**Background**

We supply handling units to builders of circuit-board drilling machines. Their machines need an air-driven tool gripper that takes a drill or router from the magazine, lifts it to the spindle and later brings it back. Our customers bolt the unit into their own machine, so it must fit existing bolt holes, air lines and drill positions.

**Goals**

- Hold a tool of up to 15 g by its 3.175 mm shank, with at least 20 N at each side.
- When open, clear the shank by at least 1.5 mm on each side.
- Lift 50 mm at 200 mm/s.
- Bring the shank back to the same place within 0.05 mm.
- Allow seals to be changed on the bench with hand tools.
- Works cost of about 220 euros at 1,500 units a year.

**Constraints**

- Mounting: two M4 screws, 67 mm apart, driven from above, each with an 8 mm centring sleeve standing up to 1.5 mm out of the machine. Two 5 mm dowels, 19 mm apart, lie 3.5 mm behind the screw line.
- The drill's axis is upright, midway between the screws and 17 mm behind their line.
- With the lift down, the shank is free to grip only between 129 and 133 mm above the mounting face. Nothing may stand higher than 133 mm.
- Room: 90 mm wide and 55 mm deep, without air fittings.
- Mass: at most 0.6 kg.
- Air: filtered, 6 bar, proof tested at 9 bar, through up to four 4 mm tubes with M5 stud fittings (ISO 16030, thread up to 4 mm long). The machine has the valves, throttles and sensors; the unit has no electrics.
- Surroundings: glass and resin dust, inside the machine's guard.

## Design

**What the drill and the spindle ask for**

The tool weighs 0.15 N, so its weight decides nothing. Three other loads do. The grip must hold the shank when the lift stops. The proof test puts 9 bar in every chamber. And if the tips meet the spindle nose, the lift pushes with its full force 23.5 mm away from its own axis.

The height is the hard limit. The shank is gripped about 130 mm above the mounting face, yet a 50 mm lift and a complete gripper must fit underneath.

**The cylinder climbs, and carries the gripper on its back**

The obvious layout is a fixed cylinder with the gripper on top of its rod. With a base of 11.5 mm, a closed cylinder of 88 mm and a gripper of 118.5 mm from end cap to tips, it stands 218 mm high. That is 85 mm too much.

So I put the two side by side. Base, piston and rods stand still, and the cylinder body climbs on them with the gripper on its back. Lowered, the unit is 132.5 mm high. The price is that all four air tubes travel with the carriage.

The base is 77.5 mm wide, enough for 8 mm counterbores 67 mm apart. These lie outside the 54 mm body, so a key reaches the bolts straight from above.

**Lift: 16 mm bore, 50 mm stroke**

Air above the fixed piston raises the body with 0.6 x π/4 x 16² = 121 N. Air below it lowers the body with 0.6 x π/4 x (16² - 6²) = 104 N. The carriage weighs about 4 N, which leaves 121 - 4 = 117 N going up for seal friction and for the back pressure of the machine's throttles. The surplus has a cost: the carriage lands on its bumpers with the full 104 N, so the unit may run only inside the guard.

Two polyurethane bumpers stop it below. Above, a 3.5 mm polyurethane pad under the piston meets the rod gland. A rod seal with a wiper lip is meant to keep dust out of the lift bore.

**Two guide rods and plain bushes**

Two 8 mm rods, 38 mm apart, stop the carriage turning. Each runs in two sintered bronze bushes spanning 60 mm, which are still on the rod at full lift. That takes rods 129 mm long. With the lift down they stand 27 mm out of the top cover, in two vented caps that end 1 mm below the top of the tips. A span of 28 mm would need no caps, but the tips could then move 0.11 mm each way instead of 0.04 mm. If the tips hit the spindle, the moment is 121 x 23.5 = 2,840 Nmm. Shared by two rods over 52 mm between bush centres, it loads each bush with 27 N, or 27 / (8 x 8) = 0.4 MPa.

Rods and bushes are gauged and paired by size, which holds the play at about 0.03 mm. Unpaired, an H7 bore could add 0.015 mm.

Ball bushes would remove most of the play. An 8 mm ball bush is 15 mm across, so it would leave at most 0.5 mm of wall at this body's side, and four of them cost far more than bronze. The cost aim decides for bronze. The lift rod passes its gland with 0.5 mm of clearance, so the gland does not fight the guide rods.

**Closing both fingers by the same amount**

A horizontal piston for each finger would be simple, but two free pistons do not centre a drill. Coupling them with racks and a pinion adds gear cutting and backlash.

I use one upright 14 mm piston instead. A spool on its rod rocks two bell cranks, and each crank pushes a slider. The piston pulls down with 0.6 x π/4 x (14² - 5²) = 81 N to close. The cranks' arms are 9 and 7.2 mm, so each finger gets 80.6 / 2 x 9 / 7.2 = 50 N.

Friction takes about half. The tips stand 39 mm above the slider line, and that moment presses the sliders against roof and floor of their guide. I estimate 21 to 28 N at the shank, still to be tested. Equal arms would give a fifth less, about 17 to 22 N, which could miss the 20 N.

The 4.2 mm piston stroke moves each finger 4.2 / 1.25 = 3.36 mm. From 0.6 mm apart when shut, the tips open to 7.3 mm and clear the shank by 2.07 mm a side.

**Tips that hold a 3.175 mm shank**

Each tip has an upright 120 degree vee, 0.8 mm deep. At 20 N a finger and a friction of 0.15, the shank slips at 0.15 x 2 x 20 / sin 60° = 6.9 N. I estimate 250 m/s² at the upper stop, which pulls 0.015 x 250 = 3.8 N.

The fingers are laser-cut from 2.8 mm stainless steel 420, then hardened. The weakest section is the arm beside its round relief, 4.8 mm high. With all 50 N at the tip it sees about 120 MPa. Doubled for the notch, that swings between 0 and 240 MPa, or 120 MPa about its mean; hardened 420 bears over 300 MPa either way. Two oversize dowels and one M3 screw hold each finger to its slider.

**Two extrusions, and the rest from bar and sheet**

Lift body and grip block are the heavy pieces. Cut from solid bar, they would bring the unit to as much as 0.65 kg. As 6061-T6 extrusions with open channels they should bring it to between 0.51 and 0.58 kg. 1,500 sets a year use about 200 m of section, which has to pay for two dies. The channels are open, so the dies need no cores. Both bores are honed and hard anodised.

Base, covers, end cap and head are milled from the same alloy. Pistons, lift gland and rod caps are turned from it, and the grip gland is turned from acetal. The guide rods are induction-hardened C45, the lift rod stainless steel 303. Sliders and grip rod are case-hardened 16MnCr5, and the cranks hardened O1, because they carry line contacts. The retaining plate is laser-cut stainless steel 304.

Bushes, O-rings, rod seal, wear band, dowels and screws are bought.

**Four air ports, no cables**

The lift's two M5 ports lie in the body's left chamfer, the grip's two in the back of the block. The lift ports have 4.5 mm of full thread. The grip ports go through walls of 4.5 and 4.1 mm, so a 4 mm stud just stays out of the bore.

**Putting it together, and taking it apart**

The bushes go into the body from both ends, on a mandrel that sizes them. Lift rod, piston and gland enter from below, and the covers close the bore, the upper one with the rod caps already pressed in. In the head, each crank is held through a window in the front while its pin goes in from behind; then the spool slides onto both cranks. The head goes onto the block, and the gripper onto the body with two dowels and four screws.

The finished carriage is lowered onto the guide rods. The lift rod is screwed into the base by a slot in its lower end until it is flush, then locked with a nut in the front recess. For service, four screws release the gripper, and a punch pushes the crank pins out from the front.

**Check against the brief**

- Grip of 20 N: to be tested; estimate 21 to 28 N. If it falls short, the grip bore has to grow.
- Holding the 15 g tool at the stops: to be tested; 6.9 N against an estimated 3.8 N at the upper stop.
- Clearance when open: met, 2.07 mm a side, about 2.0 mm after backlash, against 1.5 mm.
- Lift: 50 mm met, the gap between gland and stop pad. 200 mm/s is set at the machine's throttles and is to be tested.
- Return within 0.05 mm: missed on the sums, by at least 0.01 mm. In any direction, 0.03 mm of bush play over 60 mm lets the tips, 83 mm above the bushes' middle, move 0.03 / 60 x 83 = 0.04 mm each way. Front to back, the sliders' 0.035 mm of side play adds at least 0.035 / 2 = 0.02 mm, which makes 0.06 mm. Side to side, the grip piston's 0.2 mm of play and its rod's 0.07 mm in the gland, 19 mm apart, let the spool tilt by (0.1 + 0.035) / 19 = 0.007. The cranks bear on it 4.1 mm from its axis, so both tips shift together by at least 0.007 x 4.1 / 1.25 = 0.02 mm, which makes 0.06 mm there too. Seals and tubes steady the carriage and the collet centres the shank, but before release the sliders need a closer fit that dust doesn't jam, with at most 0.017 mm of side play, and the grip piston and its rod a closer guide, which lets the tips shift by at most 0.008 mm. Then the first unit must be measured.
- Mounting, drill axis and grip height: met. Screws are 67 mm apart, with seats 2 mm deep for the 1.5 mm sleeves; dowels are 19 mm apart and 3.5 mm behind the screw line, the drill 17 mm behind it. The tips hold between about 129.5 and 132.5 mm, within the 129 to 133 mm allowed.
- Room: met, 77.5 mm wide of 90 mm and 49.3 mm deep of 55 mm, over the screw heads.
- Mass: to be weighed; estimates run from 0.51 to 0.58 kg.
- Proof at 9 bar: to be tested. The thinnest spot is 0.72 mm between the upper lift port's thread and a cover screw's.
- Dust: to be tested. The guide rods have no wipers; these have to be worked into the bottom cover before release.
- Seal changes with hand tools: to be tested. Every cover is screwed on, but the grip rod's O-ring comes off only once the piston is unscrewed from the rod against its thread locker. Round, neither could be held, so the piston's boss has flats for a 7 mm spanner and the spool's foot for a 9 mm one.
- Cost: not costed; pieces, dies and assembly have to be priced against the 220 euros. Extruded sections, laser-cut fingers and plain bushes serve it.

One more weakness: nothing but air holds the drill, so the machine's valve must keep pressure on during a stop. That goes for the grip alone: the lift's air must be vented when the guard opens, or a jammed carriage, once freed, comes down on a hand with 104 N. The installation sheet must therefore demand a 3/2 valve ahead of the lift's own valve, which vents the lift when the guard opens, and no unit may be released for a machine until its air circuit specifies one. Whether the customers' machines have it must be asked of the buyer.

Not yet in the model that follows:

- A closer fit of the sliders: the release waits for it and for the first unit's measurement.
- A closer guide for the grip piston and its rod, for which the release waits too.
- Wipers for the guide rods.

design.py (build123d, millimetres) builds the pieces and their assembly, and ends with product, the parts list, where each made piece names the folder of its shop programs. Its other words: bodies: what moves as one, the first standing still; joins: how the copies of a body hold; joints: a tree, each at 0 in the pose drawn; flexible: thin and springy; stops: copies that meet at the end of a range; loops: pins that close a linkage; order: each copy with the way it comes from, and how far; show: about six seconds of the product at work; stands: false if it is held, hung or bolted down; mounted: what a wall, door or bench holds; along: threaded on before the wire is fixed; part_of: the larger machine; yearly: how many are made in a year; spec: the ratings, loads, sizes and flows of such a product; drives: what moves each axis; tools: tool points with their payload; tolerances: datums, sizes and fits that matter, by piece. Part 1 of 2:

FILE: design.py
"""Air-driven tool gripper of a circuit-board drilling machine.

The base and three rods stand still. The cylinder body climbs on them and carries a parallel
gripper, whose upright piston moves two fingers through a pair of bell cranks.
"""

from math import acos, asin, atan2, cos, degrees, pi, radians, sin, tan

from build123d import *


# Shop standards
PITCH = {3: 0.5, 4: 0.7, 5: 0.8}  # ISO metric coarse
CLEAR = {3: 3.4, 4: 4.5}  # clearance holes
RELIEF = {3: (2.2, 1.3), 5: (3.8, 1.6)}  # diameter and width of a thread's relief groove
SCREW = 3  # of covers, block, cap, head and fingers
EDGE, SEAL_LEAD = 0.3, 0.5  # broken edges and lead-ins; the lead-in of a bore that a seal enters
MOUTH = 0.2  # countersink of tapped and reamed holes
SEAM = 0.2  # chamfer round the ends of body and block
CORNER_R, CHANNEL_R = 0.4, 0.8  # inside corners of the extruded slots and channels
ROOT_R = 0.5  # inside corners of hardened pieces
DRILL_POINT = 118
RUN = 0.04  # play of a running fit
TIGHT = 0.02  # a dowel's hole is this much under its size where it is pressed in, and over where it slips
REAM_RUN_OUT = 1  # drilled beyond the reamer
TAP_LEAD = 1.5  # pitches of unfinished thread at a tap's tip
SEAT_PLAY = 0.1  # a gland's seat is this much deeper than what it holds, so that the cover always seats

# Air
PRESSURE = 0.6  # N/mm2
PORT, PORT_DEPTH, PORT_DRILLING = 5, 4.5, 2  # M5 x 0.8 air port and its length of full thread, ISO 16030
PORT_RELIEF, RELIEF_LEAD = 0.4, 30  # a side, and its lead-in's angle: a bore is opened up so that the piston's ring passes a port untouched
GROOVE = {1.5: (1.2, 2), 2: (1.7, 2.5)}  # depth and width of an O-ring's groove, by its cord

# Base
BASE_W, BASE_T, BASE_FRONT_W, BASE_BACK, BASE_BACK_CHAMFER, BASE_END_R = 77.5, 11.5, 43, 16, 6.5, 1.5
RECESS_W, RECESS_FLOOR, RECESS_TAPER = 29.5, 5, 19  # room for the lock nut's spanner
RECESS_BACK, RECESS_R = 9, 4.5
MOUNT_PITCH, MOUNT_Y, MOUNT_CBORE_D, MOUNT_BOLT = 67, 6.5, 8, 4  # for two ISO 4762 M4 bolts
MOUNT_CBORE_DEPTH, MOUNT_SEAT_DEPTH = 5.5, 2  # from above, and from below for the machine's centring sleeves
LOCATE_PITCH, LOCATE_Y, LOCATE_D = 19, 10, 5  # H7, for the machine's ISO 2338 dowels
SET_SCREW, SET_SCREW_Z = 4, 5.2
SET_SCREW_L = 5  # bears on a guide rod

# Guides
GUIDE_PITCH = 38
GUIDE_POSITION = 0.02  # position tolerance of the rods' seats, as of the bushes'
GUIDE_D, GUIDE_L, GUIDE_LEAD = 8, 129, 1  # solid, hardened and ground
GUIDE_PRESS, GUIDE_PLAY = 0.03, 0.03  # as finished, its seat is this much over and its shank this much under
GUIDE_HEAD_D, GUIDE_HEAD_T, GUIDE_HEAD_PLAY = 12, 2, 0.2  # flush in the base's underside
GUIDE_NECK_D, GUIDE_NECK_W = 7.4, 1.3  # grinding relief under the head
BUSH_D, BUSH_L, BUSH_SEAT, BUSH_PRESS = 10, 8, 60, 0.03  # bush 8 x 10 x 8; both of a rod sit in one H7 bore and span this length
GUIDE_ROOM_D, GUIDE_ROOM_DEPTH = 12.5, 19  # the upper bushes enter through it
ROD_CAP_D, ROD_CAP_BORE, ROD_CAP_ROOF, ROD_CAP_PLAY = 11, 9.2, 1, 1.5  # with the lift down, the rods stand up into vented caps
ROD_CAP_FLANGE_D, ROD_CAP_FLANGE_T = 12, 1  # under the top cover
BUMPER_D, BUMPER_T = 17.5, 2.5  # 70 Shore A
RUBBER_GRIP = 0.3  # a polyurethane ring's bore is this much under its rod

# Lift body and covers
BODY_W, BODY_L, FRONT, BACK, FRONT_W, SIDE_START = 54, 80, -14, 12, 25, -4.5
SLOT_W, SLOT_DEPTH = 10.5, 3.5
WALL, SHOULDER_R = 1.5, 6  # least wall of the extruded section, and its rounding over the bores
LAND_X, LAND_W, LIP_X, CREST_R = 12.2, 6, 20, 10.5  # the back is two lands between open channels, which the gripper covers
LAND_GAPS, LAND_GAP_W, LAND_GAP_DEPTH = [(22, 40), (46, 70)], 8, 4  # between the screws the lands are cut back, which leaves pads
COVER_T, VENT_D = 4, 1
NOTCH_W, NOTCH_DEPTH = 5.8, 1.5
TOP_SCREWS = [(s * x, y) for x, y in ((10, -11.5), (12.5, 9)) for s in (-1, 1)]
TOP_SCREW_L = 8
BOTTOM_SCREWS = [(s * x, y) for x, y in ((9, -9.5), (LAND_X, 7.8)) for s in (-1, 1)]
BOTTOM_SCREW_L, SINK_D, SINK_BELOW = 10, 6.72, 0.1  # ISO 10642 M3
COVER_TAP, COVER_HOLE_PLAY = 7, 0.6
LIFT_PORTS, LIFT_PORT_INSET = (10.5, 75.8), 4  # above the body's lower end; from the chamfer's front edge
LIFT_PORT_REACH, LIFT_RELIEF_DEPTH = 17, 12.5
LIFT_LEAD, LIFT_LEAD_R = 20, 1  # angle and edge radius of the piston ring's lead-in at each end of the bore, ISO 3601-2
SPIGOT_L, SPIGOT_PLAY = 3, 0.06
TOP_RING_CORD, TOP_RING_SEAT_D, TOP_RING_SEAT_DEPTH = 1, 18.6, 0.8

# Lift cylinder
LIFT_BORE, LIFT_ROD_D, LIFT_STROKE, LIFT_THREAD = 16, 6, 50, 5
LIFT_FOOT_L, LIFT_STUD_L, ROD_SLOT_W, ROD_SLOT_DEPTH = 11, 9, 1, 1.2
SEAL_RAMP = 1.5  # length of the cone that leads a seal onto a rod
NUT_AF, NUT_T = 8, 2.5  # ISO 4035 M5
GLAND_L, GLAND_FLANGE_D, GLAND_FLANGE_T, GLAND_GROOVE_Z = 6, 18.4, 1.5, 2.7
GLAND_PLAY, GLAND_CORD = 0.08, 1.5
ROD_FLOAT = 0.5  # the lift gland's bore is this much over the rod: only the seal touches it, and the guide rods alone guide
ROD_SEAL_D, ROD_SEAL_L, ROD_SEAL_LIP, ROD_SEAL_ROOM = 9, 2.5, 0.2, 3  # seal and wiper ring 6 x 9 x 2.5
WIPER_D, WIPER_L = 7.2, 1.2  # its wiper lip, which stands out into the bottom cover
PAD_D, PAD_T = 10, 3.5  # 90 Shore A
PISTON_PLAY, PISTON_CORD = 0.2, 2
LIFT_PISTON_L, LIFT_BOSS_L, LIFT_RING_Z, LIFT_PISTON_TAP = 14.5, 3.5, 10, 10.3
BAND_T, BAND_W, BAND_Z, BAND_GAP, BAND_PLAY = 1.5, 2.5, 5, 1, 0.1

# Gripper block and end cap
BLOCK_W, BLOCK_D, BLOCK_L, SIDE_SLOT_W = 42, 23, 56, 10
SIDE_SLOT_DEPTH, BLOCK_CHANNEL_W, BLOCK_CHANNEL_DEPTH, BLOCK_GAP_W = 11.8, 11.5, 2.2, 14
SET_BACK = 0.3  # head and end cap stand clear of the lift body and its covers, so that only the block seats
BLOCK_SCREWS = [(s * LAND_X, z) for z in (13.5, 43) for s in (-1, 1)]  # x and height on body and block
BLOCK_SCREW_L, BLOCK_TAP, CBORE_D = 12, 6.5, 5.8
BLOCK_DOWELS, BLOCK_DOWEL_D, BLOCK_DOWEL_L = [(x, 19) for x, _ in BLOCK_SCREWS[:2]], 3, 10
GRIP_PORTS = [(0, 9), (0, 47)]  # open and close: x and height on the block's back
CAP_SCREWS = [(s * 9.5, 7.8) for s in (-1, 1)]
CAP_SCREW_L, CAP_CBORE_DEPTH, CAP_TAP = 6, 3, 6.5
CAP_SPIGOT_L, CAP_GROOVE_Z = 5, 1.5

# Grip cylinder
GRIP_BORE, GRIP_ROD_D, GRIP_STROKE, GRIP_THREAD, GRIP_STUD_L = 14, 5, 4.2, 3, 7
GRIP_RELIEF_DEPTH = 12
GRIP_GLAND_D, GRIP_GLAND_L, GRIP_GLAND_GROOVE_Z, GRIP_GLAND_BORE = 15.6, 5, 1.5, 5.03
PLATE_T, PLATE_PLAY = 1, 0.4
GRIP_PISTON_L, GRIP_BOSS_D, GRIP_BOSS_L, GRIP_RING_Z, GRIP_PISTON_TAP = 13, 8, 5, 2.5, 8
SPOOL_D, SPOOL_NECK_D, SPOOL_FOOT, SPOOL_TOP = 10, 3.5, 2, 1.5
GRIP_BOSS_AF, SPOOL_AF = 7, 9  # spanner flats that part piston and rod; the foot still meets the cranks however it turns
SHANK_RELIEF_D, SHANK_RELIEF_W = 4.4, 1  # grinding relief under the spool

# Head and jaws
HEAD_H, HEAD_ROW, HEAD_SCREW_X, HEAD_DOWEL_X, HEAD_DOWEL_D, HEAD_NOTCH_DEPTH = 28, -8, 15, 9, 4, 1.8
HEAD_SCREW_L, HEAD_TAP, HEAD_DOWEL_L = 35, 10, 35
HEAD_DOWEL_FIT_L, HEAD_DOWEL_ROOM_D = 8, 4.2  # a dowel fits only at the foot of its hole
WAY_W, WAY_H, WAY_Z, WAY_PLAY = 10, 12, 12, 0.06  # the sliders' guide; anodising leaves 0.035 of its play
CRANK_ROOM_L, CRANK_ROOM_W, CRANK_ROOM_H = 35.5, 4.2, 12.3
WINDOW_W, WINDOW_BACK = 11, 4  # the spool's room is open to the front: the cranks are held through it, and the spool slides in
PIVOT_X, PIVOT_D, PIVOT_L, PIVOT_SCREW_L = 13, 3, 12, 4  # a set screw holds each pin in
PIVOT_TAP, PIVOT_NOSE = 5.2, 0.2  # the pin's chamfer sinks this far past the end of the reamed hole
KNOCK_OUT_D = 2  # a punch pushes each pin out from the front
ARM_IN, ARM_OUT = 9, 7.2  # the crank's arms, to the spool and to the slider
CRANK_T, HUB_R, BALL_R, BALL_PLAY = 4, 3.2, 2, 0.1
WAIST_R, THROAT_R = 5, 4.2  # hollow flanks of the crank's arms, outside and between them
SLIDER_X, SLIDER_L, SLIDER_EDGE = 0.2, 20, 0.4  # on a shank, a slider still bears inside the guide's mouth
SLIDER_NOTCH_DEPTH, REBATE_R = 3.6, 2
TONGUE_X, TONGUE_Z, TONGUE_H, TONGUE_R, TONGUE_ROOM = 3.8, 17.4, 6.4, 2.5, 0.5
FINGER_SCREW_X, FINGER_SCREW_L = 11.7, 6  # clamps the tongue flat
FINGER_DOWEL_D, FINGER_DOWEL_L, FINGER_DOWEL_PITCH = 3.01, 6, 9.8  # two dowels take the grip's force and moment
FINGER_DOWEL_SEAT_D = 3  # ground H6 in the hardened slider: the dowel's oversize is its press fit

# Finger: x from the gripper's middle when shut, heights from the head's underside
FINGER_T, LEG_IN, LEG_OUT, LEG_Z, LEG_R = 2.8, 21.5, 32.5, 12.5, 2.5
ARM_UNDER, ARM_TOP, FINGER_RELIEF_D = 28.8, 34.2, 2.4
STEM_IN, STEM_OUT, STEM_TOP, STEM_R = 3.5, 8.3, 50.8, 1.5
NOSE_FOOT, NOSE_Z, NOSE_TOP_X, NOSE_R = 6, 52, 4.6, 2
TIP_X, TIP_UNDER, TIP_TOP, THROAT_Z = 0.3, 55.8, 58.5, 52.8
SHANK_D = 3.175  # the 1/8 inch shank of circuit-board drills
VEE_ANGLE, VEE_DEPTH = 120, 0.8  # upright groove, as wide as the tip

# O-rings
RINGS = {  # bore and cord
    "Lift piston ring": (12.5, PISTON_CORD), "Lift gland ring": (14, GLAND_CORD), "Top cover ring": (16.5, TOP_RING_CORD),
    "Grip piston ring": (10.5, PISTON_CORD), "Grip gland ring": (13, GLAND_CORD), "Grip rod ring": (4.8, GLAND_CORD), "End cap ring": (11.5, GLAND_CORD)}

# Places that follow from the sizes
COVER_Z = BASE_T + BUMPER_T
BODY_Z = COVER_Z + COVER_T
BODY_TOP = BODY_Z + BODY_L
ROD_CAP_L = GUIDE_L + ROD_CAP_PLAY + ROD_CAP_ROOF - BODY_TOP  # from the top cover's underside
HEAD_Z = BODY_Z + BLOCK_L
GRIP_Y = BACK + BLOCK_D / 2
GUIDES = [(s * GUIDE_PITCH / 2, 0) for s in (-1, 1)]
LIFT_RELIEF_D, GRIP_RELIEF_D = LIFT_BORE + 2 * PORT_RELIEF, GRIP_BORE + 2 * PORT_RELIEF
LIFT_LEAD_L = PORT_RELIEF / tan(radians(LIFT_LEAD))
LIFT_PORT_TAP = PORT_DEPTH + TAP_LEAD * PITCH[PORT]
COVER_HOLES = (([(0, 0)], WIPER_D + COVER_HOLE_PLAY), (GUIDES, GUIDE_D + COVER_HOLE_PLAY))
PAD_Z = BODY_Z + GLAND_L + LIFT_STROKE
LIFT_PISTON_Z = PAD_Z + PAD_T
GRIP_GLAND_Z = HEAD_Z - PLATE_T - GRIP_GLAND_L
GRIP_SEAT_DEPTH = PLATE_T + GRIP_GLAND_L + SEAT_PLAY
GLAND_SEAT_DEPTH = GLAND_FLANGE_T + SEAT_PLAY
GRIP_SHANK_L = PLATE_T + GRIP_GLAND_L + GRIP_STROKE
GRIP_PISTON_Z = HEAD_Z - GRIP_SHANK_L - GRIP_PISTON_L
FORK_W = 2 * BALL_R + BALL_PLAY  # the spool's groove and the slider's notch
PIVOT_Z = SPOOL_FOOT + FORK_W / 2 + GRIP_STROKE / 2  # above the head's underside
SWING = degrees(asin(GRIP_STROKE / 2 / ARM_IN))  # of a crank, to each side of its middle
LEVERAGE = ARM_IN / ARM_OUT
JAW_STROKE = GRIP_STROKE / LEVERAGE
ON_SHANK = round(LEVERAGE * (SHANK_D / 2 / sin(radians(VEE_ANGLE / 2)) - VEE_DEPTH - TIP_X), 2)  # the piston's travel when a drill is held
NOTCH_X = PIVOT_X - JAW_STROKE / 2
SLIDER_W, SLIDER_H = WAY_W - WAY_PLAY, WAY_H - WAY_PLAY
SLIDER_Z = WAY_Z + WAY_PLAY / 2
MOUNTS = [(s * MOUNT_PITCH / 2, MOUNT_Y) for s in (-1, 1)]
LOCATORS = [(s * LOCATE_PITCH / 2, LOCATE_Y) for s in (-1, 1)]
HEAD_SCREWS = [(s * HEAD_SCREW_X, HEAD_ROW) for s in (-1, 1)]
HEAD_DOWELS = [(s * HEAD_DOWEL_X, HEAD_ROW) for s in (-1, 1)]
HEAD_DOWEL_DEPTH = HEAD_DOWEL_L - HEAD_H
PIVOTS = [(s * PIVOT_X, PIVOT_Z) for s in (-1, 1)]
PIVOT_DEPTH = PIVOT_SCREW_L + PIVOT_L - PIVOT_NOSE
REBATE_X, REBATE_Z = TONGUE_X - TONGUE_ROOM, TONGUE_Z - TONGUE_ROOM
FINGER_SCREW_AT = (FINGER_SCREW_X, TONGUE_Z + TONGUE_H / 2)
FINGER_DOWELS = [(FINGER_SCREW_X + s * FINGER_DOWEL_PITCH / 2, FINGER_SCREW_AT[1]) for s in (-1, 1)]
CHAMFER_ANGLE = atan2(SIDE_START - FRONT, (BODY_W - FRONT_W) / 2)
PORT_WAY = Vector(sin(CHAMFER_ANGLE), cos(CHAMFER_ANGLE), 0)  # into the body
PORT_MOUTHS = [Vector(-FRONT_W / 2 - LIFT_PORT_INSET * cos(CHAMFER_ANGLE), FRONT + LIFT_PORT_INSET * sin(CHAMFER_ANGLE), z) for z in LIFT_PORTS]
SLOT_FLOOR_X = BLOCK_W / 2 - SIDE_SLOT_DEPTH
HEAD_FRONT = SET_BACK - BLOCK_D / 2
RAIL_T = (BLOCK_D - SIDE_SLOT_W) / 2
ON_FLOOR, HANGING = (Align.CENTER, Align.CENTER, Align.MIN), (Align.CENTER, Align.CENTER, Align.MAX)


# Outlines, as corners (x, y, radius), anticlockwise
def both_sides(right):
    """One outline from its right half."""
    return right + [(-x, y, r) for x, y, r in reversed(right)]


def box_outline(x0, y0, x1, y1, r):
    return [(x0, y0, r), (x1, y0, r), (x1, y1, r), (x0, y1, r)]


BASE_OUTLINE = both_sides([
    (BASE_FRONT_W / 2, FRONT, 0),
    (BASE_W / 2, FRONT + (BASE_W - BASE_FRONT_W) / 2, BASE_END_R),
    (BASE_W / 2, BASE_BACK - BASE_BACK_CHAMFER, BASE_END_R),
    (BASE_W / 2 - BASE_BACK_CHAMFER, BASE_BACK, BASE_END_R)])
COVER_OUTLINE = both_sides([(FRONT_W / 2, FRONT, 0), (BODY_W / 2, SIDE_START, 0), (BODY_W / 2, BACK, 0)])
LAND_IN, LAND_OUT, CHANNEL_OUT, SLEEVE_R = LAND_X - LAND_W / 2, LAND_X + LAND_W / 2, BODY_W / 2 - WALL, GUIDE_ROOM_D / 2 + WALL
SHOULDER = tan(radians(22.5))  # a channel's floor runs level over a bore, then down at 45 degrees
BODY_OUTLINE = both_sides([
    (SLOT_W / 2, FRONT + SLOT_DEPTH, CORNER_R), (SLOT_W / 2, FRONT, 0), *COVER_OUTLINE[:3],
    (LIP_X, BACK, 0), (LIP_X, BACK - WALL, 0), (CHANNEL_OUT, BACK - WALL, CHANNEL_R),
    (CHANNEL_OUT, GUIDE_PITCH / 2 + SLEEVE_R * (1 + SHOULDER) - CHANNEL_OUT, CHANNEL_R), (GUIDE_PITCH / 2 + SLEEVE_R * SHOULDER, SLEEVE_R, SHOULDER_R),
    (LAND_OUT, SLEEVE_R, CHANNEL_R), (LAND_OUT, BACK, 0), (LAND_IN, BACK, 0),
    (LAND_IN, CREST_R * (1 + SHOULDER) - LAND_IN, CHANNEL_R), (CREST_R * SHOULDER, CREST_R, SHOULDER_R)])
HEAD_OUTLINE = box_outline(-BLOCK_W / 2, HEAD_FRONT, BLOCK_W / 2, BLOCK_D / 2, 0)
BLOCK_BOX = box_outline(-BLOCK_W / 2, -BLOCK_D / 2, BLOCK_W / 2, BLOCK_D / 2, 0)
BLOCK_OUTLINE = both_sides([
    (BLOCK_CHANNEL_W / 2, BLOCK_CHANNEL_DEPTH - BLOCK_D / 2, CORNER_R), (BLOCK_CHANNEL_W / 2, -BLOCK_D / 2, 0), (BLOCK_W / 2, -BLOCK_D / 2, 0),
    (BLOCK_W / 2, -SIDE_SLOT_W / 2, 0), (SLOT_FLOOR_X, -SIDE_SLOT_W / 2, CORNER_R), (SLOT_FLOOR_X, SIDE_SLOT_W / 2, CORNER_R),
    (BLOCK_W / 2, SIDE_SLOT_W / 2, 0), (BLOCK_W / 2, BLOCK_D / 2, 0)])
FINGER_OUTLINE = [
    (LEG_IN, LEG_Z, 1), (LEG_OUT, LEG_Z, LEG_R), (LEG_OUT, ARM_TOP, LEG_R), (STEM_OUT, ARM_TOP, NOSE_R),
    (STEM_OUT, STEM_TOP, 1), (NOSE_FOOT, NOSE_Z, ROOT_R), (NOSE_TOP_X, TIP_TOP, NOSE_R), (TIP_X, TIP_TOP, 0),
    (TIP_X, TIP_UNDER, 0), (STEM_IN, THROAT_Z, STEM_R), (STEM_IN, ARM_UNDER, STEM_R), (LEG_IN, ARM_UNDER, 0),
    (LEG_IN, TONGUE_Z + TONGUE_H, ROOT_R), (TONGUE_X, TONGUE_Z + TONGUE_H, TONGUE_R), (TONGUE_X, TONGUE_Z, TONGUE_R),
    (LEG_IN, TONGUE_Z, ROOT_R)]
FINGER_RELIEF_AT = (LEG_IN - FINGER_RELIEF_D / 8, ARM_UNDER - FINGER_RELIEF_D / 4)


def recess_outline(beyond):
    """The base's recess, drawn on past the front face."""
    half = lambda y: RECESS_W / 2 - (y - FRONT) * tan(radians(RECESS_TAPER))
    return both_sides([(half(FRONT - beyond), FRONT - beyond, 0), (half(RECESS_BACK), RECESS_BACK, RECESS_R)])


def rounded(corners):
    """A sketch of an outline with its corner radii."""
    with BuildSketch() as shape:
        Polygon(*[(x, y) for x, y, _ in corners], align=None)
        for x, y, r in corners:
            if r:
                fillet(shape.vertices().sort_by_distance((x, y, 0))[0], r)
    return shape.sketch


def finger_sketch(outline, dowel_hole):
    with BuildSketch() as shape:
        add(rounded(outline))
        with Locations(FINGER_RELIEF_AT):
            Circle(FINGER_RELIEF_D / 2, mode=Mode.SUBTRACT)
        with Locations(FINGER_SCREW_AT):
            Circle(CLEAR[SCREW] / 2, mode=Mode.SUBTRACT)
        with Locations(*FINGER_DOWELS):
            Circle(dowel_hole / 2, mode=Mode.SUBTRACT)
    return shape.sketch


def slider_sketch(side_stock=0):
    with BuildSketch() as shape:
        with Locations((SLIDER_X + SLIDER_L / 2, 0)):
            Rectangle(SLIDER_L, SLIDER_W + 2 * side_stock)
        chamfer(shape.vertices(), SLIDER_EDGE + side_stock)
    return shape.sketch


def crank_room_sketch(grow=0):
    with BuildSketch() as shape:
        SlotOverall(CRANK_ROOM_L + 2 * grow, CRANK_ROOM_W + 2 * grow)
    return shape.sketch


def window_sketch(grow=0):
    """The spool's room, drawn on past the head's front."""
    with BuildSketch() as shape:
        with Locations((0, WINDOW_BACK - BLOCK_D / 2)):
            SlotCenterToCenter(BLOCK_D, WINDOW_W + 2 * grow, rotation=90)
    return shape.sketch


def flank(a, a_r, b, b_r, radius):
    """The ends of a hollow arc that touches two circles, on the right of the way from a to b."""
    span, to_a, to_b = (b - a).length, a_r + radius, b_r + radius
    lean = degrees(acos((span**2 + to_a**2 - to_b**2) / (2 * span * to_a)))
    centre = a + (b - a).normalized().rotate(Axis.Z, -lean) * to_a
    return a + (centre - a) * (a_r / to_a), b + (centre - b) * (b_r / to_b)


def crank_sketch():
    """A hub and two round ends joined by hollow flanks: the slider's arm along x, the spool's along y."""
    hub, short, long = Vector(0, 0), Vector(ARM_OUT, 0), Vector(0, ARM_IN)
    a, b = flank(hub, HUB_R, short, BALL_R, WAIST_R)
    c, d = flank(short, BALL_R, long, BALL_R, THROAT_R)
    e, f = flank(long, BALL_R, hub, HUB_R, WAIST_R)
    with BuildSketch() as shape:
        with BuildLine():
            RadiusArc(a, b, WAIST_R)
            ThreePointArc(b, (ARM_OUT + BALL_R, 0), c)
            RadiusArc(c, d, THROAT_R)
            ThreePointArc(d, (0, ARM_IN + BALL_R), e)
            RadiusArc(e, f, WAIST_R)
            ThreePointArc(f, Vector(-1, -1).normalized() * HUB_R, a)
        make_face()
    return shape.sketch


# Features, cut at the current locations
def drilled(d, depth):
    """A blind hole with the drill's point."""
    Hole(d / 2, depth)
    with Locations((0, 0, -depth)):
        Cone(0, d / 2, d / 2 / tan(radians(DRILL_POINT / 2)), align=HANGING, mode=Mode.SUBTRACT)


def lead_in(d, size=EDGE):
    Cone(d / 2, d / 2 + size, size, align=HANGING, mode=Mode.SUBTRACT)


def port_relief(bore, depth, lead=RELIEF_LEAD):
    """Opens a cylinder's mouth to beyond its port or seat; a cone leads the piston's ring on into the bore."""
    Hole(bore / 2 + PORT_RELIEF, depth)
    with Locations((0, 0, -depth)):
        Cone(bore / 2, bore / 2 + PORT_RELIEF, PORT_RELIEF / tan(radians(lead)), align=HANGING, mode=Mode.SUBTRACT)


def tap_drill(d):
    return round(d - PITCH[d], 2)


def tap_drill_depth(d, depth):
    return depth + 2 * PITCH[d]


def tapped(d, depth):
    Hole(d / 2, depth)
    drilled(tap_drill(d), tap_drill_depth(d, depth))
    lead_in(d, MOUTH)


def ream_drill(d):
    return round(d) - 0.2


def reamed(d, depth):
    Hole(d / 2, depth)
    drilled(ream_drill(d), depth + REAM_RUN_OUT)
    lead_in(d, MOUTH)


def above(z):
    return Plane.XY.offset(z)


def below(z, points):
    """Places on a face that looks down."""
    return [Pos(x, y, z) * Rot(180, 0, 0) for x, y in points]


def behind(y, points):
    """Places (x, z) on a face that looks to the back."""
    return [Pos(x, y, z) * Rot(-90, 0, 0) for x, z in points]


def before(y, points):
    """Places (x, z) on a face that looks to the front."""
    return [Pos(x, y, z) * Rot(90, 0, 0) for x, z in points]


def in_pairs(points):
    """Places (x, z) on the right, then on the left."""
    return [(s * x, z) for s in (1, -1) for x, z in points]


def screw_notches(z, depth, screws, way):
    """Seats for screw heads, each open toward way(y): -1 the front, 1 the back."""
    with BuildSketch(above(z)) as seats:
        for x, y in screws:
            with Locations((x, y + way(y) * NOTCH_W / 2)):
                SlotCenterToCenter(NOTCH_W, NOTCH_W, rotation=90)
    extrude(seats.sketch, -depth, mode=Mode.SUBTRACT)


def land_gaps(y, width, z0, z1):
    """Cuts a face of the joint between body and block back, on both sides."""
    with BuildSketch(Plane.XZ.offset(-y)) as gaps:
        with Locations(*in_pairs([(LAND_X, (z0 + z1) / 2)])):
            SlotOverall(z1 - z0, width, rotation=90)
    extrude(gaps.sketch, LAND_GAP_DEPTH, both=True, mode=Mode.SUBTRACT)


def extruded(section, envelope, length):
    """A length of section, with the seams' chamfers round its envelope at both ends."""
    bar = extrude(rounded(envelope), length)
    chamfer(bar.edges().filter_by(Plane.XY), SEAM)
    extrude(rounded(section), length, mode=Mode.INTERSECT)


def turned(*points):
    """Revolves a half section of (diameter, z) points about z."""
    with BuildSketch(Plane.XZ) as section:
        Polygon(*[(d / 2, z) for d, z in points], align=None)
    revolve(section.sketch, Axis.Z)


def groove(outer, inner, z, width):
    return [(outer, z), (inner, z), (inner, z + width), (outer, z + width)]


def groove_d(bore, cord):
    return bore - 2 * GROOVE[cord][0]


def ring_groove(outer, bore, cord, z):
    return groove(outer, groove_d(bore, cord), z, GROOVE[cord][1])


def thread_tip(d, tip, way):
    """The chamfer at the end of a thread that points along way."""
    lead = 0.75 * PITCH[d]
    return [(d, tip - way * lead), (d - 2 * lead, tip)]


def stud(d, shoulder, tip):
    """A threaded end, from its shoulder over the relief to its chamfered tip."""
    (neck, width), way = RELIEF[d], 1 if tip > shoulder else -1
    return [(neck, shoulder), (neck, shoulder + way * width), (d, shoulder + way * width), *thread_tip(d, tip, way)]


def spanner_flats(across, z, height):
    """A pair of flats on a turned piece, at its front and back."""
    with BuildSketch(above(z)) as sides:
        with Locations((0, -across), (0, across)):
            Rectangle(2 * across, across)
    extrude(sides.sketch, height, mode=Mode.SUBTRACT)


# Fixed pieces
def make_base():
    with BuildPart() as base:
        extrude(rounded(BASE_OUTLINE), BASE_T)
        chamfer(base.edges().group_by(Axis.Z)[0] + base.edges().group_by(Axis.Z)[-1], EDGE)
        extrude(above(RECESS_FLOOR) * rounded(recess_outline(1)), BASE_T, mode=Mode.SUBTRACT)
        with Locations(above(BASE_T)), Locations(*MOUNTS):
            CounterBoreHole(CLEAR[MOUNT_BOLT] / 2, MOUNT_CBORE_D / 2, MOUNT_CBORE_DEPTH)
            lead_in(MOUNT_CBORE_D)
        with Locations(*below(0, MOUNTS)):
            Hole(MOUNT_CBORE_D / 2, MOUNT_SEAT_DEPTH)
            lead_in(MOUNT_CBORE_D)
        with Locations(*below(0, GUIDES)):
            CounterBoreHole(GUIDE_D / 2, (GUIDE_HEAD_D + GUIDE_HEAD_PLAY) / 2, GUIDE_HEAD_T)
        with Locations(*below(GUIDE_HEAD_T, GUIDES)):
            lead_in(GUIDE_D)
        with Locations(*below(0, LOCATORS)):
            Hole(LOCATE_D / 2)
            lead_in(LOCATE_D)
        with Locations(*below(0, [(0, 0)])):
            Hole(LIFT_THREAD / 2)
            lead_in(LIFT_THREAD, MOUTH)
        with Locations(*before(FRONT, [(x, SET_SCREW_Z) for x, _ in GUIDES])):
            Hole(SET_SCREW / 2, -FRONT)
            lead_in(SET_SCREW, MOUTH)
    return base.part


def make_guide_rod():
    seat, shaft, neck = GUIDE_D + GUIDE_PRESS, GUIDE_D - GUIDE_PLAY, GUIDE_HEAD_T + GUIDE_NECK_W
    with BuildPart() as rod:
        turned((0, 0), (GUIDE_HEAD_D - 2 * EDGE, 0), (GUIDE_HEAD_D, EDGE), (GUIDE_HEAD_D, GUIDE_HEAD_T), (GUIDE_NECK_D, GUIDE_HEAD_T),
               (GUIDE_NECK_D, neck), (seat, neck), (seat, BASE_T - EDGE), (shaft, BASE_T), (shaft, GUIDE_L - GUIDE_LEAD), (shaft - 2 * EDGE, GUIDE_L), (0, GUIDE_L))
    return rod.part


def soft_ring(outer, rod, thickness):
    with BuildPart() as ring:
        with BuildSketch():
            Circle(outer / 2)
            Circle((rod - RUBBER_GRIP) / 2, mode=Mode.SUBTRACT)
        extrude(amount=thickness)
    return ring.part


def make_bumper():
    return soft_ring(BUMPER_D, GUIDE_D, BUMPER_T)


def make_stop_pad():
    return soft_ring(PAD_D, LIFT_ROD_D, PAD_T)


def make_lift_rod():
    d, top = LIFT_ROD_D - RUN, LIFT_PISTON_Z + LIFT_STUD_L
    with BuildPart() as rod:
        turned((0, 0), *thread_tip(LIFT_THREAD, 0, -1)[::-1], (LIFT_THREAD, LIFT_FOOT_L), (d, LIFT_FOOT_L + SEAL_RAMP),
               (d, LIFT_PISTON_Z), *stud(LIFT_THREAD, LIFT_PISTON_Z, top), (0, top))
        Box(LIFT_ROD_D, ROD_SLOT_W, ROD_SLOT_DEPTH, align=ON_FLOOR, mode=Mode.SUBTRACT)
    return rod.part


def make_lift_piston():
    d = LIFT_BORE - PISTON_PLAY
    with BuildPart() as piston:
        turned((0, 0), (PAD_D, 0), (PAD_D, LIFT_BOSS_L), (d - 2 * EDGE, LIFT_BOSS_L), (d, LIFT_BOSS_L + EDGE),
               *groove(d, LIFT_BORE - 2 * BAND_T, BAND_Z, BAND_W), *ring_groove(d, LIFT_BORE, PISTON_CORD, LIFT_RING_Z),
               (d, LIFT_PISTON_L - EDGE), (d - 2 * EDGE, LIFT_PISTON_L), (0, LIFT_PISTON_L))
        with Locations(*below(0, [(0, 0)])):
            tapped(LIFT_THREAD, LIFT_PISTON_TAP)
    return piston.part


# Lift carriage
def make_lift_body():
    with BuildPart() as body:
        extruded(BODY_OUTLINE, COVER_OUTLINE, BODY_L)
        for z0, z1 in LAND_GAPS:
            land_gaps(BACK, LAND_GAP_W, z0, z1)
        with Locations(*below(0, [(0, 0)])):
            CounterBoreHole(LIFT_BORE / 2, (GLAND_FLANGE_D + PISTON_PLAY) / 2, GLAND_SEAT_DEPTH)
            port_relief(LIFT_BORE, LIFT_RELIEF_DEPTH, LIFT_LEAD)
        with Locations(*below(GLAND_SEAT_DEPTH, [(0, 0)])):
            lead_in(LIFT_RELIEF_D)
        with Locations(*below(0, GUIDES)):
            Hole(BUSH_D / 2)
            lead_in(BUSH_D)
        with Locations(*below(0, BOTTOM_SCREWS)):
            tapped(SCREW, COVER_TAP)
        with Locations(above(BODY_L)):
            Hole(TOP_RING_SEAT_D / 2, TOP_RING_SEAT_DEPTH)
            port_relief(LIFT_BORE, TOP_RING_SEAT_DEPTH, LIFT_LEAD)
            with Locations(*GUIDES):
                drilled(GUIDE_ROOM_D, GUIDE_ROOM_DEPTH)
            with Locations(*TOP_SCREWS):
                tapped(SCREW, COVER_TAP)
        for z in (LIFT_RELIEF_DEPTH, LIFT_RELIEF_DEPTH + LIFT_LEAD_L, BODY_L - TOP_RING_SEAT_DEPTH - LIFT_LEAD_L):
            fillet(body.edges().filter_by(GeomType.CIRCLE).sort_by(lambda edge: (edge.arc_center - Vector(0, 0, z)).length)[0], LIFT_LEAD_R)
        with Locations(*behind(BACK, BLOCK_SCREWS)):
            tapped(SCREW, BLOCK_TAP)
        with Locations(*behind(BACK, BLOCK_DOWELS)):
            reamed(BLOCK_DOWEL_D - TIGHT, BLOCK_DOWEL_L / 2)
        with Locations(*[Plane(mouth, z_dir=-PORT_WAY) for mouth in PORT_MOUTHS]):
            tapped(PORT, LIFT_PORT_TAP)
            drilled(PORT_DRILLING, LIFT_PORT_REACH)
    return body.part


def make_top_cover():
    with BuildPart() as cover:
        extrude(rounded(COVER_OUTLINE), COVER_T)
        chamfer(cover.edges().group_by(Axis.Z)[-1], EDGE)
        Cylinder((LIFT_BORE - SPIGOT_PLAY) / 2, SPIGOT_L, align=HANGING)
        chamfer(cover.edges().group_by(Axis.Z)[0], EDGE)
        screw_notches(COVER_T, NOTCH_DEPTH, TOP_SCREWS, lambda y: 1 if y > 0 else -1)
        with Locations(*TOP_SCREWS):
            Hole(CLEAR[SCREW] / 2)
        with Locations(*below(0, GUIDES)):
            Hole(ROD_CAP_D / 2)
            lead_in(ROD_CAP_D, MOUTH)
    return cover.part


def make_rod_cap():
    """Pressed into the top cover from below; z = 0 is the cover's underside."""
    seat, d, roof = ROD_CAP_D + GUIDE_PRESS, ROD_CAP_D - RUN, ROD_CAP_L - ROD_CAP_ROOF
    with BuildPart() as cap:
        turned((ROD_CAP_BORE, -ROD_CAP_FLANGE_T), (ROD_CAP_FLANGE_D, -ROD_CAP_FLANGE_T), (ROD_CAP_FLANGE_D, 0), (seat, 0),
               (seat, COVER_T - EDGE), (d, COVER_T), (d, ROD_CAP_L - EDGE), (d - 2 * EDGE, ROD_CAP_L),
               (VENT_D, ROD_CAP_L), (VENT_D, roof), (ROD_CAP_BORE, roof))
    return cap.part


def make_bottom_cover():
    with BuildPart() as cover:
        extrude(rounded(COVER_OUTLINE), COVER_T)
        chamfer(cover.edges().group_by(Axis.Z)[0], EDGE)
        for rods, d in COVER_HOLES:
            with Locations(*below(0, rods)):
                Hole(d / 2)
                lead_in(d)
        with Locations(*below(0, BOTTOM_SCREWS)):
            CounterSinkHole(CLEAR[SCREW] / 2, SINK_D / 2 + SINK_BELOW, counter_sink_angle=90)
    return cover.part


def make_lift_gland():
    d, bore = LIFT_RELIEF_D - GLAND_PLAY, LIFT_ROD_D + ROD_FLOAT
    with BuildPart() as gland:
        turned((bore, GLAND_L), (bore, ROD_SEAL_ROOM), (ROD_SEAL_D, ROD_SEAL_ROOM), (ROD_SEAL_D, EDGE), (ROD_SEAL_D + 2 * EDGE, 0),
               (GLAND_FLANGE_D, 0), (GLAND_FLANGE_D, GLAND_FLANGE_T), (d, GLAND_FLANGE_T), *ring_groove(d, LIFT_RELIEF_D, GLAND_CORD, GLAND_GROOVE_Z),
               (d, GLAND_L - EDGE), (d - 2 * EDGE, GLAND_L))
        with Locations(above(GLAND_L)):
            lead_in(bore)
    return gland.part


# Gripper
def make_grip_block():
    with BuildPart() as block:
        extruded(BLOCK_OUTLINE, BLOCK_BOX, BLOCK_L)
        land_gaps(-BLOCK_D / 2, BLOCK_GAP_W, *LAND_GAPS[0])
        with Locations(above(BLOCK_L)):
            CounterBoreHole(GRIP_BORE / 2, GRIP_GLAND_D / 2, GRIP_SEAT_DEPTH)
            lead_in(GRIP_GLAND_D, SEAL_LEAD)
            port_relief(GRIP_BORE, GRIP_RELIEF_DEPTH)
            with Locations(*HEAD_SCREWS):
                tapped(SCREW, HEAD_TAP)
            with Locations(*HEAD_DOWELS):
                reamed(HEAD_DOWEL_D - TIGHT, HEAD_DOWEL_DEPTH)
        with Locations(*below(0, [(0, 0)])):
            lead_in(GRIP_BORE, SEAL_LEAD)
        with Locations(*below(0, CAP_SCREWS)):
            tapped(SCREW, CAP_TAP)
        with Locations(*behind(BLOCK_D / 2, BLOCK_SCREWS)):
            CounterBoreHole(CLEAR[SCREW] / 2, CBORE_D / 2, BLOCK_D / 2)
        with Locations(*before(-BLOCK_D / 2, BLOCK_DOWELS)):
            Hole((BLOCK_DOWEL_D + TIGHT) / 2, RAIL_T)
            lead_in(BLOCK_DOWEL_D + TIGHT, MOUTH)
        with Locations(*behind(BLOCK_D / 2, GRIP_PORTS)):
            Hole(PORT / 2, BLOCK_D / 2)
            lead_in(PORT, MOUTH)
    return block.part


def make_end_cap():
    d, top = GRIP_BORE - SPIGOT_PLAY, COVER_T + CAP_SPIGOT_L
    with BuildPart() as cap:
        extrude(rounded(HEAD_OUTLINE), COVER_T)
        chamfer(cap.edges().group_by(Axis.Z)[0], EDGE)
        turned((0, COVER_T), (d, COVER_T), *ring_groove(d, GRIP_BORE, GLAND_CORD, COVER_T + CAP_GROOVE_Z), (d, top - EDGE), (d - 2 * EDGE, top), (0, top))
        with Locations(*below(0, CAP_SCREWS)):
            CounterBoreHole(CLEAR[SCREW] / 2, CBORE_D / 2, CAP_CBORE_DEPTH)
    return cap.part


def make_head():
    with BuildPart() as head:
        extrude(rounded(HEAD_OUTLINE), HEAD_H)
        chamfer(head.edges().group_by(Axis.Z)[-1], EDGE)
        with Locations((0, 0, WAY_Z)):
            Box(BLOCK_W, WAY_W, WAY_H, align=ON_FLOOR, mode=Mode.SUBTRACT)
        chamfer([edge for side in head.faces().filter_by(Axis.X) for mouth in side.inner_wires() for edge in mouth.edges()], EDGE)
        for room in (crank_room_sketch, window_sketch):
            extrude(room(), CRANK_ROOM_H, mode=Mode.SUBTRACT)
            extrude(room(EDGE), EDGE, taper=45, mode=Mode.SUBTRACT)
        screw_notches(HEAD_H, HEAD_NOTCH_DEPTH, HEAD_SCREWS, lambda y: -1)
        with Locations(*HEAD_SCREWS):
            Hole(CLEAR[SCREW] / 2)
        with Locations(*below(0, HEAD_DOWELS)):
            Hole((HEAD_DOWEL_D + TIGHT) / 2)
            lead_in(HEAD_DOWEL_D + TIGHT, MOUTH)
        with Locations(above(HEAD_H)), Locations(*HEAD_DOWELS):
            drilled(HEAD_DOWEL_ROOM_D, HEAD_H - HEAD_DOWEL_FIT_L)
        with Locations(*behind(BLOCK_D / 2, PIVOTS)):
            reamed(PIVOT_D + TIGHT, PIVOT_DEPTH)
            tapped(SET_SCREW, PIVOT_TAP)
            Hole(KNOCK_OUT_D / 2)
    return head.part


def make_grip_piston():
    d, crown = GRIP_BORE - PISTON_PLAY, GRIP_PISTON_L - GRIP_BOSS_L
    with BuildPart() as piston:
        turned((0, 0), (d - 2 * EDGE, 0), (d, EDGE), *ring_groove(d, GRIP_BORE, PISTON_CORD, GRIP_RING_Z), (d, crown - EDGE),
               (d - 2 * EDGE, crown), (GRIP_BOSS_D, crown), (GRIP_BOSS_D, GRIP_PISTON_L), (0, GRIP_PISTON_L))
        spanner_flats(GRIP_BOSS_AF, crown, GRIP_BOSS_L)
        with Locations(above(GRIP_PISTON_L)):
            tapped(GRIP_THREAD, GRIP_PISTON_TAP)
    return piston.part


def make_grip_rod():
    """The spool stands on z = 0, the shank hangs below."""
    d, tip, top = GRIP_ROD_D - RUN, -GRIP_SHANK_L - GRIP_STUD_L, SPOOL_FOOT + FORK_W + SPOOL_TOP
    with BuildPart() as rod:
        turned((0, tip), *reversed(stud(GRIP_THREAD, -GRIP_SHANK_L, tip)), (d - 2 * EDGE, -GRIP_SHANK_L), (d, 2 * EDGE - GRIP_SHANK_L), (d, 0), (SPOOL_D, 0),
               (SPOOL_D, SPOOL_FOOT - EDGE), (SPOOL_D - 2 * EDGE, SPOOL_FOOT), (SPOOL_D - 2 * EDGE, SPOOL_FOOT + FORK_W), (SPOOL_D, SPOOL_FOOT + FORK_W + EDGE),
               (SPOOL_D, top - EDGE), (SPOOL_D - 2 * EDGE, top), (0, top))
        with BuildSketch(Plane.XZ):
            with Locations((SPOOL_NECK_D / 2, SPOOL_FOOT)):
                RectangleRounded(SPOOL_D, FORK_W, ROOT_R, align=Align.MIN)
            with Locations((SHANK_RELIEF_D / 2, 0)):
                SlotOverall(SPOOL_D, SHANK_RELIEF_W, align=(Align.MIN, Align.MAX))
        revolve(axis=Axis.Z, mode=Mode.SUBTRACT)
        spanner_flats(SPOOL_AF, 0, SPOOL_FOOT)
    return rod.part


def make_grip_gland():
    d, (depth, width) = GRIP_GLAND_D - GLAND_PLAY, GROOVE[GLAND_CORD]
    seat = GRIP_ROD_D + 2 * depth
    with BuildPart() as gland:
        turned((GRIP_GLAND_BORE, 0), (d - 2 * EDGE, 0), (d, EDGE), *ring_groove(d, GRIP_GLAND_D, GLAND_CORD, GRIP_GLAND_GROOVE_Z), (d, GRIP_GLAND_L),
               (seat + 2 * EDGE, GRIP_GLAND_L), (seat, GRIP_GLAND_L - EDGE), (seat, GRIP_GLAND_L - width), (GRIP_GLAND_BORE, GRIP_GLAND_L - width))
    return gland.part


def make_retaining_plate():
    with BuildPart() as plate:
        with BuildSketch():
            Circle((GRIP_GLAND_D - PLATE_PLAY) / 2)
            Circle((GRIP_ROD_D + PLATE_PLAY) / 2, mode=Mode.SUBTRACT)
        extrude(amount=PLATE_T)
    return plate.part


def make_bell_crank():
    with BuildPart() as crank:
        extrude(crank_sketch(), CRANK_T)
        Hole((PIVOT_D + RUN) / 2)
        with Locations(above(CRANK_T), *below(0, [(0, 0)])):
            lead_in(PIVOT_D + RUN)
    return crank.part


def make_right_slider():
    """In the head's coordinates; the finger's rebate is open to the back."""
    with BuildPart() as slider:
        extrude(above(SLIDER_Z) * slider_sketch(), SLIDER_H)
        chamfer(slider.edges().group_by(Axis.Z)[0] + slider.edges().group_by(Axis.Z)[-1], SLIDER_EDGE)
        with BuildSketch(Plane.XZ):
            with Locations((NOTCH_X, WAY_Z)):
                RectangleRounded(FORK_W, 2 * SLIDER_NOTCH_DEPTH, ROOT_R)
            with Locations((NOTCH_X, SLIDER_Z)):
                Trapezoid(FORK_W + 2 * EDGE, EDGE, 45, align=(Align.CENTER, Align.MIN))
        extrude(amount=WAY_W, both=True, mode=Mode.SUBTRACT)
        with BuildPart(mode=Mode.SUBTRACT) as rebate:
            with BuildSketch(Plane.XZ.offset(FINGER_T / 2)):
                with Locations((REBATE_X, REBATE_Z)):
                    RectangleRounded(SLIDER_L, WAY_H, REBATE_R, align=Align.MIN)
            extrude(amount=-WAY_W)
            fillet(rebate.edges().group_by(Axis.Y)[0], ROOT_R)
        with Locations(*behind(-FINGER_T / 2, [FINGER_SCREW_AT])):
            Hole(SCREW / 2)
        with Locations(*behind(-FINGER_T / 2, FINGER_DOWELS)):
            Hole(FINGER_DOWEL_SEAT_D / 2)
    return slider.part


def make_left_slider():
    """Fitted half a turn round, so that its rebate is open to the back too."""
    right = make_right_slider()
    with BuildPart() as slider:
        add(right)
        mirror(about=Plane.XZ, mode=Mode.REPLACE)
    return slider.part


def make_finger():
    """Lying flat: x as in the head, y up the head, z through the plate."""
    flank = VEE_DEPTH * tan(radians(VEE_ANGLE / 2))
    with BuildPart() as finger:
        extrude(finger_sketch(FINGER_OUTLINE, FINGER_DOWEL_D + TIGHT), FINGER_T)
        with BuildSketch(Plane.XZ.offset(-TIP_TOP)):
            Polygon((TIP_X, FINGER_T / 2 - flank), (TIP_X + VEE_DEPTH, FINGER_T / 2), (TIP_X, FINGER_T / 2 + flank), align=None)
        extrude(amount=TIP_TOP - THROAT_Z, mode=Mode.SUBTRACT)
    return finger.part


# Bought parts
def hex_socket(across, z, depth):
    with BuildSketch(above(z)) as socket:
        RegularPolygon(across / 2, 6, major_radius=False)
    extrude(socket.sketch, -depth, mode=Mode.SUBTRACT)


def make_cap_screw(length):
    """ISO 4762 M3"""
    d, head, key, lead = 3, 5.5, 2.5, 0.36
    with BuildPart() as screw:
        turned((0, -length), (d - 2 * lead, -length), (d, lead - length), (d, 0), (head, 0), (head, d), (0, d))
        fillet(screw.edges().group_by(Axis.Z)[-1], d / 6)
        hex_socket(key, d, 0.55 * d)
    return screw.part


def make_sunk_screw(length):
    """ISO 10642 M3"""
    with BuildPart() as screw:
        turned((0, -length), (2.4, -length), (3, 0.3 - length), (3, (3 - SINK_D) / 2), (SINK_D, 0), (0, 0))
        hex_socket(2, 0, 1.3)
    return screw.part


def make_set_screw(length):
    """ISO 4026 M4"""
    with BuildPart() as screw:
        turned((0, -length), (2.5, -length), (SET_SCREW, 0.75 - length), (SET_SCREW, 0), (0, 0))
        hex_socket(2, 0, 2)
    return screw.part


def make_lock_nut():
    with BuildPart() as nut:
        with BuildSketch():
            RegularPolygon(NUT_AF / 2, 6, major_radius=False)
            Circle(LIFT_THREAD / 2, mode=Mode.SUBTRACT)
        extrude(amount=NUT_T)
    return nut.part


def make_dowel(d, length):
    """ISO 2338, or ISO 8734 if hardened"""
    with BuildPart() as pin:
        Cylinder(d / 2, length, align=ON_FLOOR)
        chamfer(pin.edges().filter_by(GeomType.CIRCLE), d / 10)
    return pin.part


def make_bush():
    """Its bore is drawn as fitted: the mandrel that presses it in sizes it."""
    with BuildPart() as bush:
        Cylinder((BUSH_D + BUSH_PRESS) / 2, BUSH_L, align=ON_FLOOR)
        Hole(GUIDE_D / 2)
        chamfer(bush.edges().filter_by(GeomType.CIRCLE), EDGE)
    return bush.part


def make_o_ring(bore, cord):
    with BuildPart() as ring:
        Torus((bore + cord) / 2, cord / 2)
    return ring.part


def make_rod_seal():
    """A U-ring whose lips stand toward the pressure, with a wiper lip on its heel."""
    middle, lip = (LIFT_ROD_D + ROD_SEAL_D) / 2, 2 * ROD_SEAL_LIP
    with BuildPart() as seal:
        turned((LIFT_ROD_D + lip, 0), (LIFT_ROD_D - lip, -WIPER_L), (LIFT_ROD_D + lip, -WIPER_L), (WIPER_D, 0), (ROD_SEAL_D, 0),
               (ROD_SEAL_D, ROD_SEAL_L / 2), (ROD_SEAL_D + lip, ROD_SEAL_L), (middle + 2 * lip, ROD_SEAL_L), (middle, ROD_SEAL_L / 2),
               (middle - 2 * lip, ROD_SEAL_L), (LIFT_ROD_D - lip, ROD_SEAL_L), (LIFT_ROD_D, ROD_SEAL_L / 2))
    return seal.part


def make_wear_band():
    with BuildPart() as band:
        with BuildSketch():
            Circle((LIFT_BORE - RUN) / 2)
            Circle(LIFT_BORE / 2 - BAND_T, mode=Mode.SUBTRACT)
            Rectangle(LIFT_BORE, BAND_GAP, align=(Align.MIN, Align.CENTER), mode=Mode.SUBTRACT)
        extrude(amount=BAND_W - BAND_PLAY)
    return band.part

if __name__ == "__main__":
    ring = {name: make_o_ring(*size) for name, size in RINGS.items()}
    mid = {cord: width / 2 for cord, (_, width) in GROOVE.items()}
    guide_rod, bumper, bush, crank, finger = make_guide_rod(), make_bumper(), make_bush(), make_bell_crank(), make_finger()
    rod_cap = make_rod_cap()
    set_screw, pivot_screw = make_set_screw(SET_SCREW_L), make_set_screw(PIVOT_SCREW_L)
    top_screw, bottom_screw = make_cap_screw(TOP_SCREW_L), make_sunk_screw(BOTTOM_SCREW_L)
    block_screw, cap_screw, head_screw, finger_screw = map(make_cap_screw, (BLOCK_SCREW_L, CAP_SCREW_L, HEAD_SCREW_L, FINGER_SCREW_L))
    finger_dowel = make_dowel(FINGER_DOWEL_D, FINGER_DOWEL_L)
    block_dowel, head_dowel, pivot_pin = make_dowel(BLOCK_DOWEL_D, BLOCK_DOWEL_L), make_dowel(HEAD_DOWEL_D, HEAD_DOWEL_L), make_dowel(PIVOT_D, PIVOT_L)
    on_body, on_grip, on_head = Pos(0, 0, BODY_Z), Pos(0, GRIP_Y, 0), Pos(0, GRIP_Y, HEAD_Z)
    jaws = [on_head, on_head * Rot(0, 0, 180)]  # right, left
    upright = Rot(90, 0, 0)
    assembly = Compound(children=[
        make_base(),  # Base-1
        *[Pos(x, y, 0) * guide_rod for x, y in GUIDES],  # Guide rod
        *[Pos(x, y - (GUIDE_D + GUIDE_PRESS) / 2 - SET_SCREW_L, SET_SCREW_Z) * upright * set_screw for x, y in GUIDES],  # Set screw
        *[Pos(x, y, BASE_T) * bumper for x, y in GUIDES],  # Bumper
        make_lift_rod(),  # Lift rod-1
        Pos(0, 0, RECESS_FLOOR) * Rot(0, 0, 30) * make_lock_nut(),  # Lock nut-1
        Pos(0, 0, PAD_Z) * make_stop_pad(),  # Stop pad-1
        Pos(0, 0, LIFT_PISTON_Z) * make_lift_piston(),  # Lift piston-1
        Pos(0, 0, LIFT_PISTON_Z + BAND_Z + BAND_PLAY / 2) * make_wear_band(),  # Wear band-1
        Pos(0, 0, LIFT_PISTON_Z + LIFT_RING_Z + mid[PISTON_CORD]) * ring["Lift piston ring"],  # Lift piston ring-1
        on_body * make_lift_body(),  # Lift body-1
        *[on_body * Pos(x, y, z) * bush for z in (BUSH_SEAT - BUSH_L, 0) for x, y in GUIDES],  # Guide bush
        on_body * make_lift_gland(),  # Lift gland-1
        on_body * Pos(0, 0, GLAND_GROOVE_Z + mid[GLAND_CORD]) * ring["Lift gland ring"],  # Lift gland ring-1
        on_body * make_rod_seal(),  # Rod seal-1
        Pos(0, 0, COVER_Z) * make_bottom_cover(),  # Bottom cover-1
        *[place * bottom_screw for place in below(COVER_Z + SINK_BELOW, BOTTOM_SCREWS)],  # Bottom screw
        Pos(0, 0, BODY_TOP - TOP_RING_SEAT_DEPTH / 2) * ring["Top cover ring"],  # Top cover ring-1
        Pos(0, 0, BODY_TOP) * make_top_cover(),  # Top cover-1
        *[Pos(x, y, BODY_TOP) * rod_cap for x, y in GUIDES],  # Rod cap
        *[Pos(x, y, BODY_TOP + COVER_T - NOTCH_DEPTH) * top_screw for x, y in TOP_SCREWS],  # Top screw
        on_grip * on_body * make_grip_block(),  # Grip block-1
        *[on_body * place * block_dowel for place in behind(BACK - BLOCK_DOWEL_L / 2, BLOCK_DOWELS)],  # Block dowel
        *[on_body * place * block_screw for place in behind(BACK + RAIL_T, BLOCK_SCREWS)],  # Block screw
        on_grip * Pos(0, 0, COVER_Z) * make_end_cap(),  # End cap-1
        on_grip * Pos(0, 0, BODY_Z + CAP_GROOVE_Z + mid[GLAND_CORD]) * ring["End cap ring"],  # End cap ring-1
        *[on_grip * place * cap_screw for place in below(COVER_Z + CAP_CBORE_DEPTH, CAP_SCREWS)],  # End cap screw
        on_grip * Pos(0, 0, GRIP_PISTON_Z) * make_grip_piston(),  # Grip piston-1
        on_grip * Pos(0, 0, GRIP_PISTON_Z + GRIP_RING_Z + mid[PISTON_CORD]) * ring["Grip piston ring"],  # Grip piston ring-1
        on_head * make_grip_rod(),  # Grip rod-1
        on_grip * Pos(0, 0, GRIP_GLAND_Z) * make_grip_gland(),  # Grip gland-1
        on_grip * Pos(0, 0, GRIP_GLAND_Z + GRIP_GLAND_GROOVE_Z + mid[GLAND_CORD]) * ring["Grip gland ring"],  # Grip gland ring-1
        on_head * Pos(0, 0, -PLATE_T - mid[GLAND_CORD]) * ring["Grip rod ring"],  # Grip rod ring-1
        on_head * Pos(0, 0, -PLATE_T) * make_retaining_plate(),  # Retaining plate-1
        on_head * make_head(),  # Head-1
        *[on_head * Pos(x, y, -HEAD_DOWEL_DEPTH) * head_dowel for x, y in HEAD_DOWELS],  # Head dowel
        *[on_head * Pos(x, y, HEAD_H - HEAD_NOTCH_DEPTH) * head_screw for x, y in HEAD_SCREWS],  # Head screw
        *[on_head * place * pivot_pin for place in behind(BLOCK_D / 2 - PIVOT_SCREW_L - PIVOT_L, PIVOTS)],  # Pivot pin
        *[on_head * place * pivot_screw for place in behind(BLOCK_D / 2, PIVOTS)],  # Pivot screw
        *[jaw * Pos(PIVOT_X, CRANK_T / 2, PIVOT_Z) * upright * Rot(0, 0, 90 + SWING) * crank for jaw in jaws],  # Bell crank
        jaws[0] * make_right_slider(),  # Right slider-1
        jaws[1] * make_left_slider(),  # Left slider-1
        *[jaw * Pos(0, FINGER_T / 2, 0) * upright * finger for jaw in jaws],  # Finger
        *[on_head * place * finger_dowel for place in behind(FINGER_T / 2 - FINGER_DOWEL_L, in_pairs(FINGER_DOWELS))],  # Finger dowel
        *[on_head * place * finger_screw for place in behind(FINGER_T / 2, in_pairs([FINGER_SCREW_AT]))],  # Finger screw
    ])

ALLOY, GREY = "aluminium 6061-T6", "#7c786c anodised aluminium"


def copies(name, count):
    return [f"{name}-{k + 1}" for k in range(count)]


def made(folder, material, finish, **more):
    return {"folder": folder, "material": material, "finish": finish, **more}


def thread(male, d, z0, z1):
    return {"male": male, "d": d, "pitch": PITCH[d], "from": [0, 0, z0], "to": [0, 0, z1]}


def thrust(bore, rod=0):
    return round(PRESSURE * pi / 4 * (bore**2 - rod**2))


def in_head(x, z):
    return [x, GRIP_Y, HEAD_Z + z]


def lift_passage(k, z):
    return {"of": "air", "bar": 10 * PRESSURE, "in": list(PORT_MOUTHS[k] + PORT_WAY + Vector(0, 0, BODY_Z)), "out": [(LIFT_BORE + LIFT_ROD_D) / 4, 0, z], "bore": 1.5}


def grip_passage(k):
    x, z = GRIP_PORTS[k]
    return {"of": "air", "bar": 10 * PRESSURE, "in": [x, BACK + BLOCK_D - 1, BODY_Z + z], "out": [(GRIP_BORE + GRIP_BOSS_D) / 4, GRIP_Y, BODY_Z + z + 1], "bore": 1.5}


SIDES = (("right", 1), ("left", -1))
RIGHT_DOWELS, LEFT_DOWELS = copies("Finger dowel", 4)[:2], copies("Finger dowel", 4)[2:]
UP, DOWN, FROM_BACK, FROM_FRONT = [0, 0, 1], [0, 0, -1], [0, 1, 0], [0, -1, 0]


def put(names, way, travel):
    return {"put": [names] if isinstance(names, str) else names, "from": way, "travel": travel}


product = {
    "name": "Pneumatic tool gripper for a circuit-board drilling machine",
    "yearly": 1500,
    "part_of": "circuit-board drilling machine",
    "stands": False,
    "mounted": ["Base-1"],
    "pieces": {
        "Base": made("base", ALLOY, GREY, threads=[thread(False, LIFT_THREAD, 0, RECESS_FLOOR)]),
        "Guide rod": made("guide_rod", "steel C45", "steel"),
        "Bumper": made("bumper", "TPU", "#a8402c plastic"),
        "Lift rod": made("lift_rod", "stainless steel 303", "stainless steel", threads=[
            thread(True, LIFT_THREAD, 0, LIFT_FOOT_L), thread(True, LIFT_THREAD, LIFT_PISTON_Z, LIFT_PISTON_Z + LIFT_STUD_L)]),
        "Stop pad": made("stop_pad", "TPU", "#a8402c plastic"),
        "Lift piston": made("lift_piston", ALLOY, "aluminium", threads=[thread(False, LIFT_THREAD, 0, LIFT_PISTON_TAP)]),
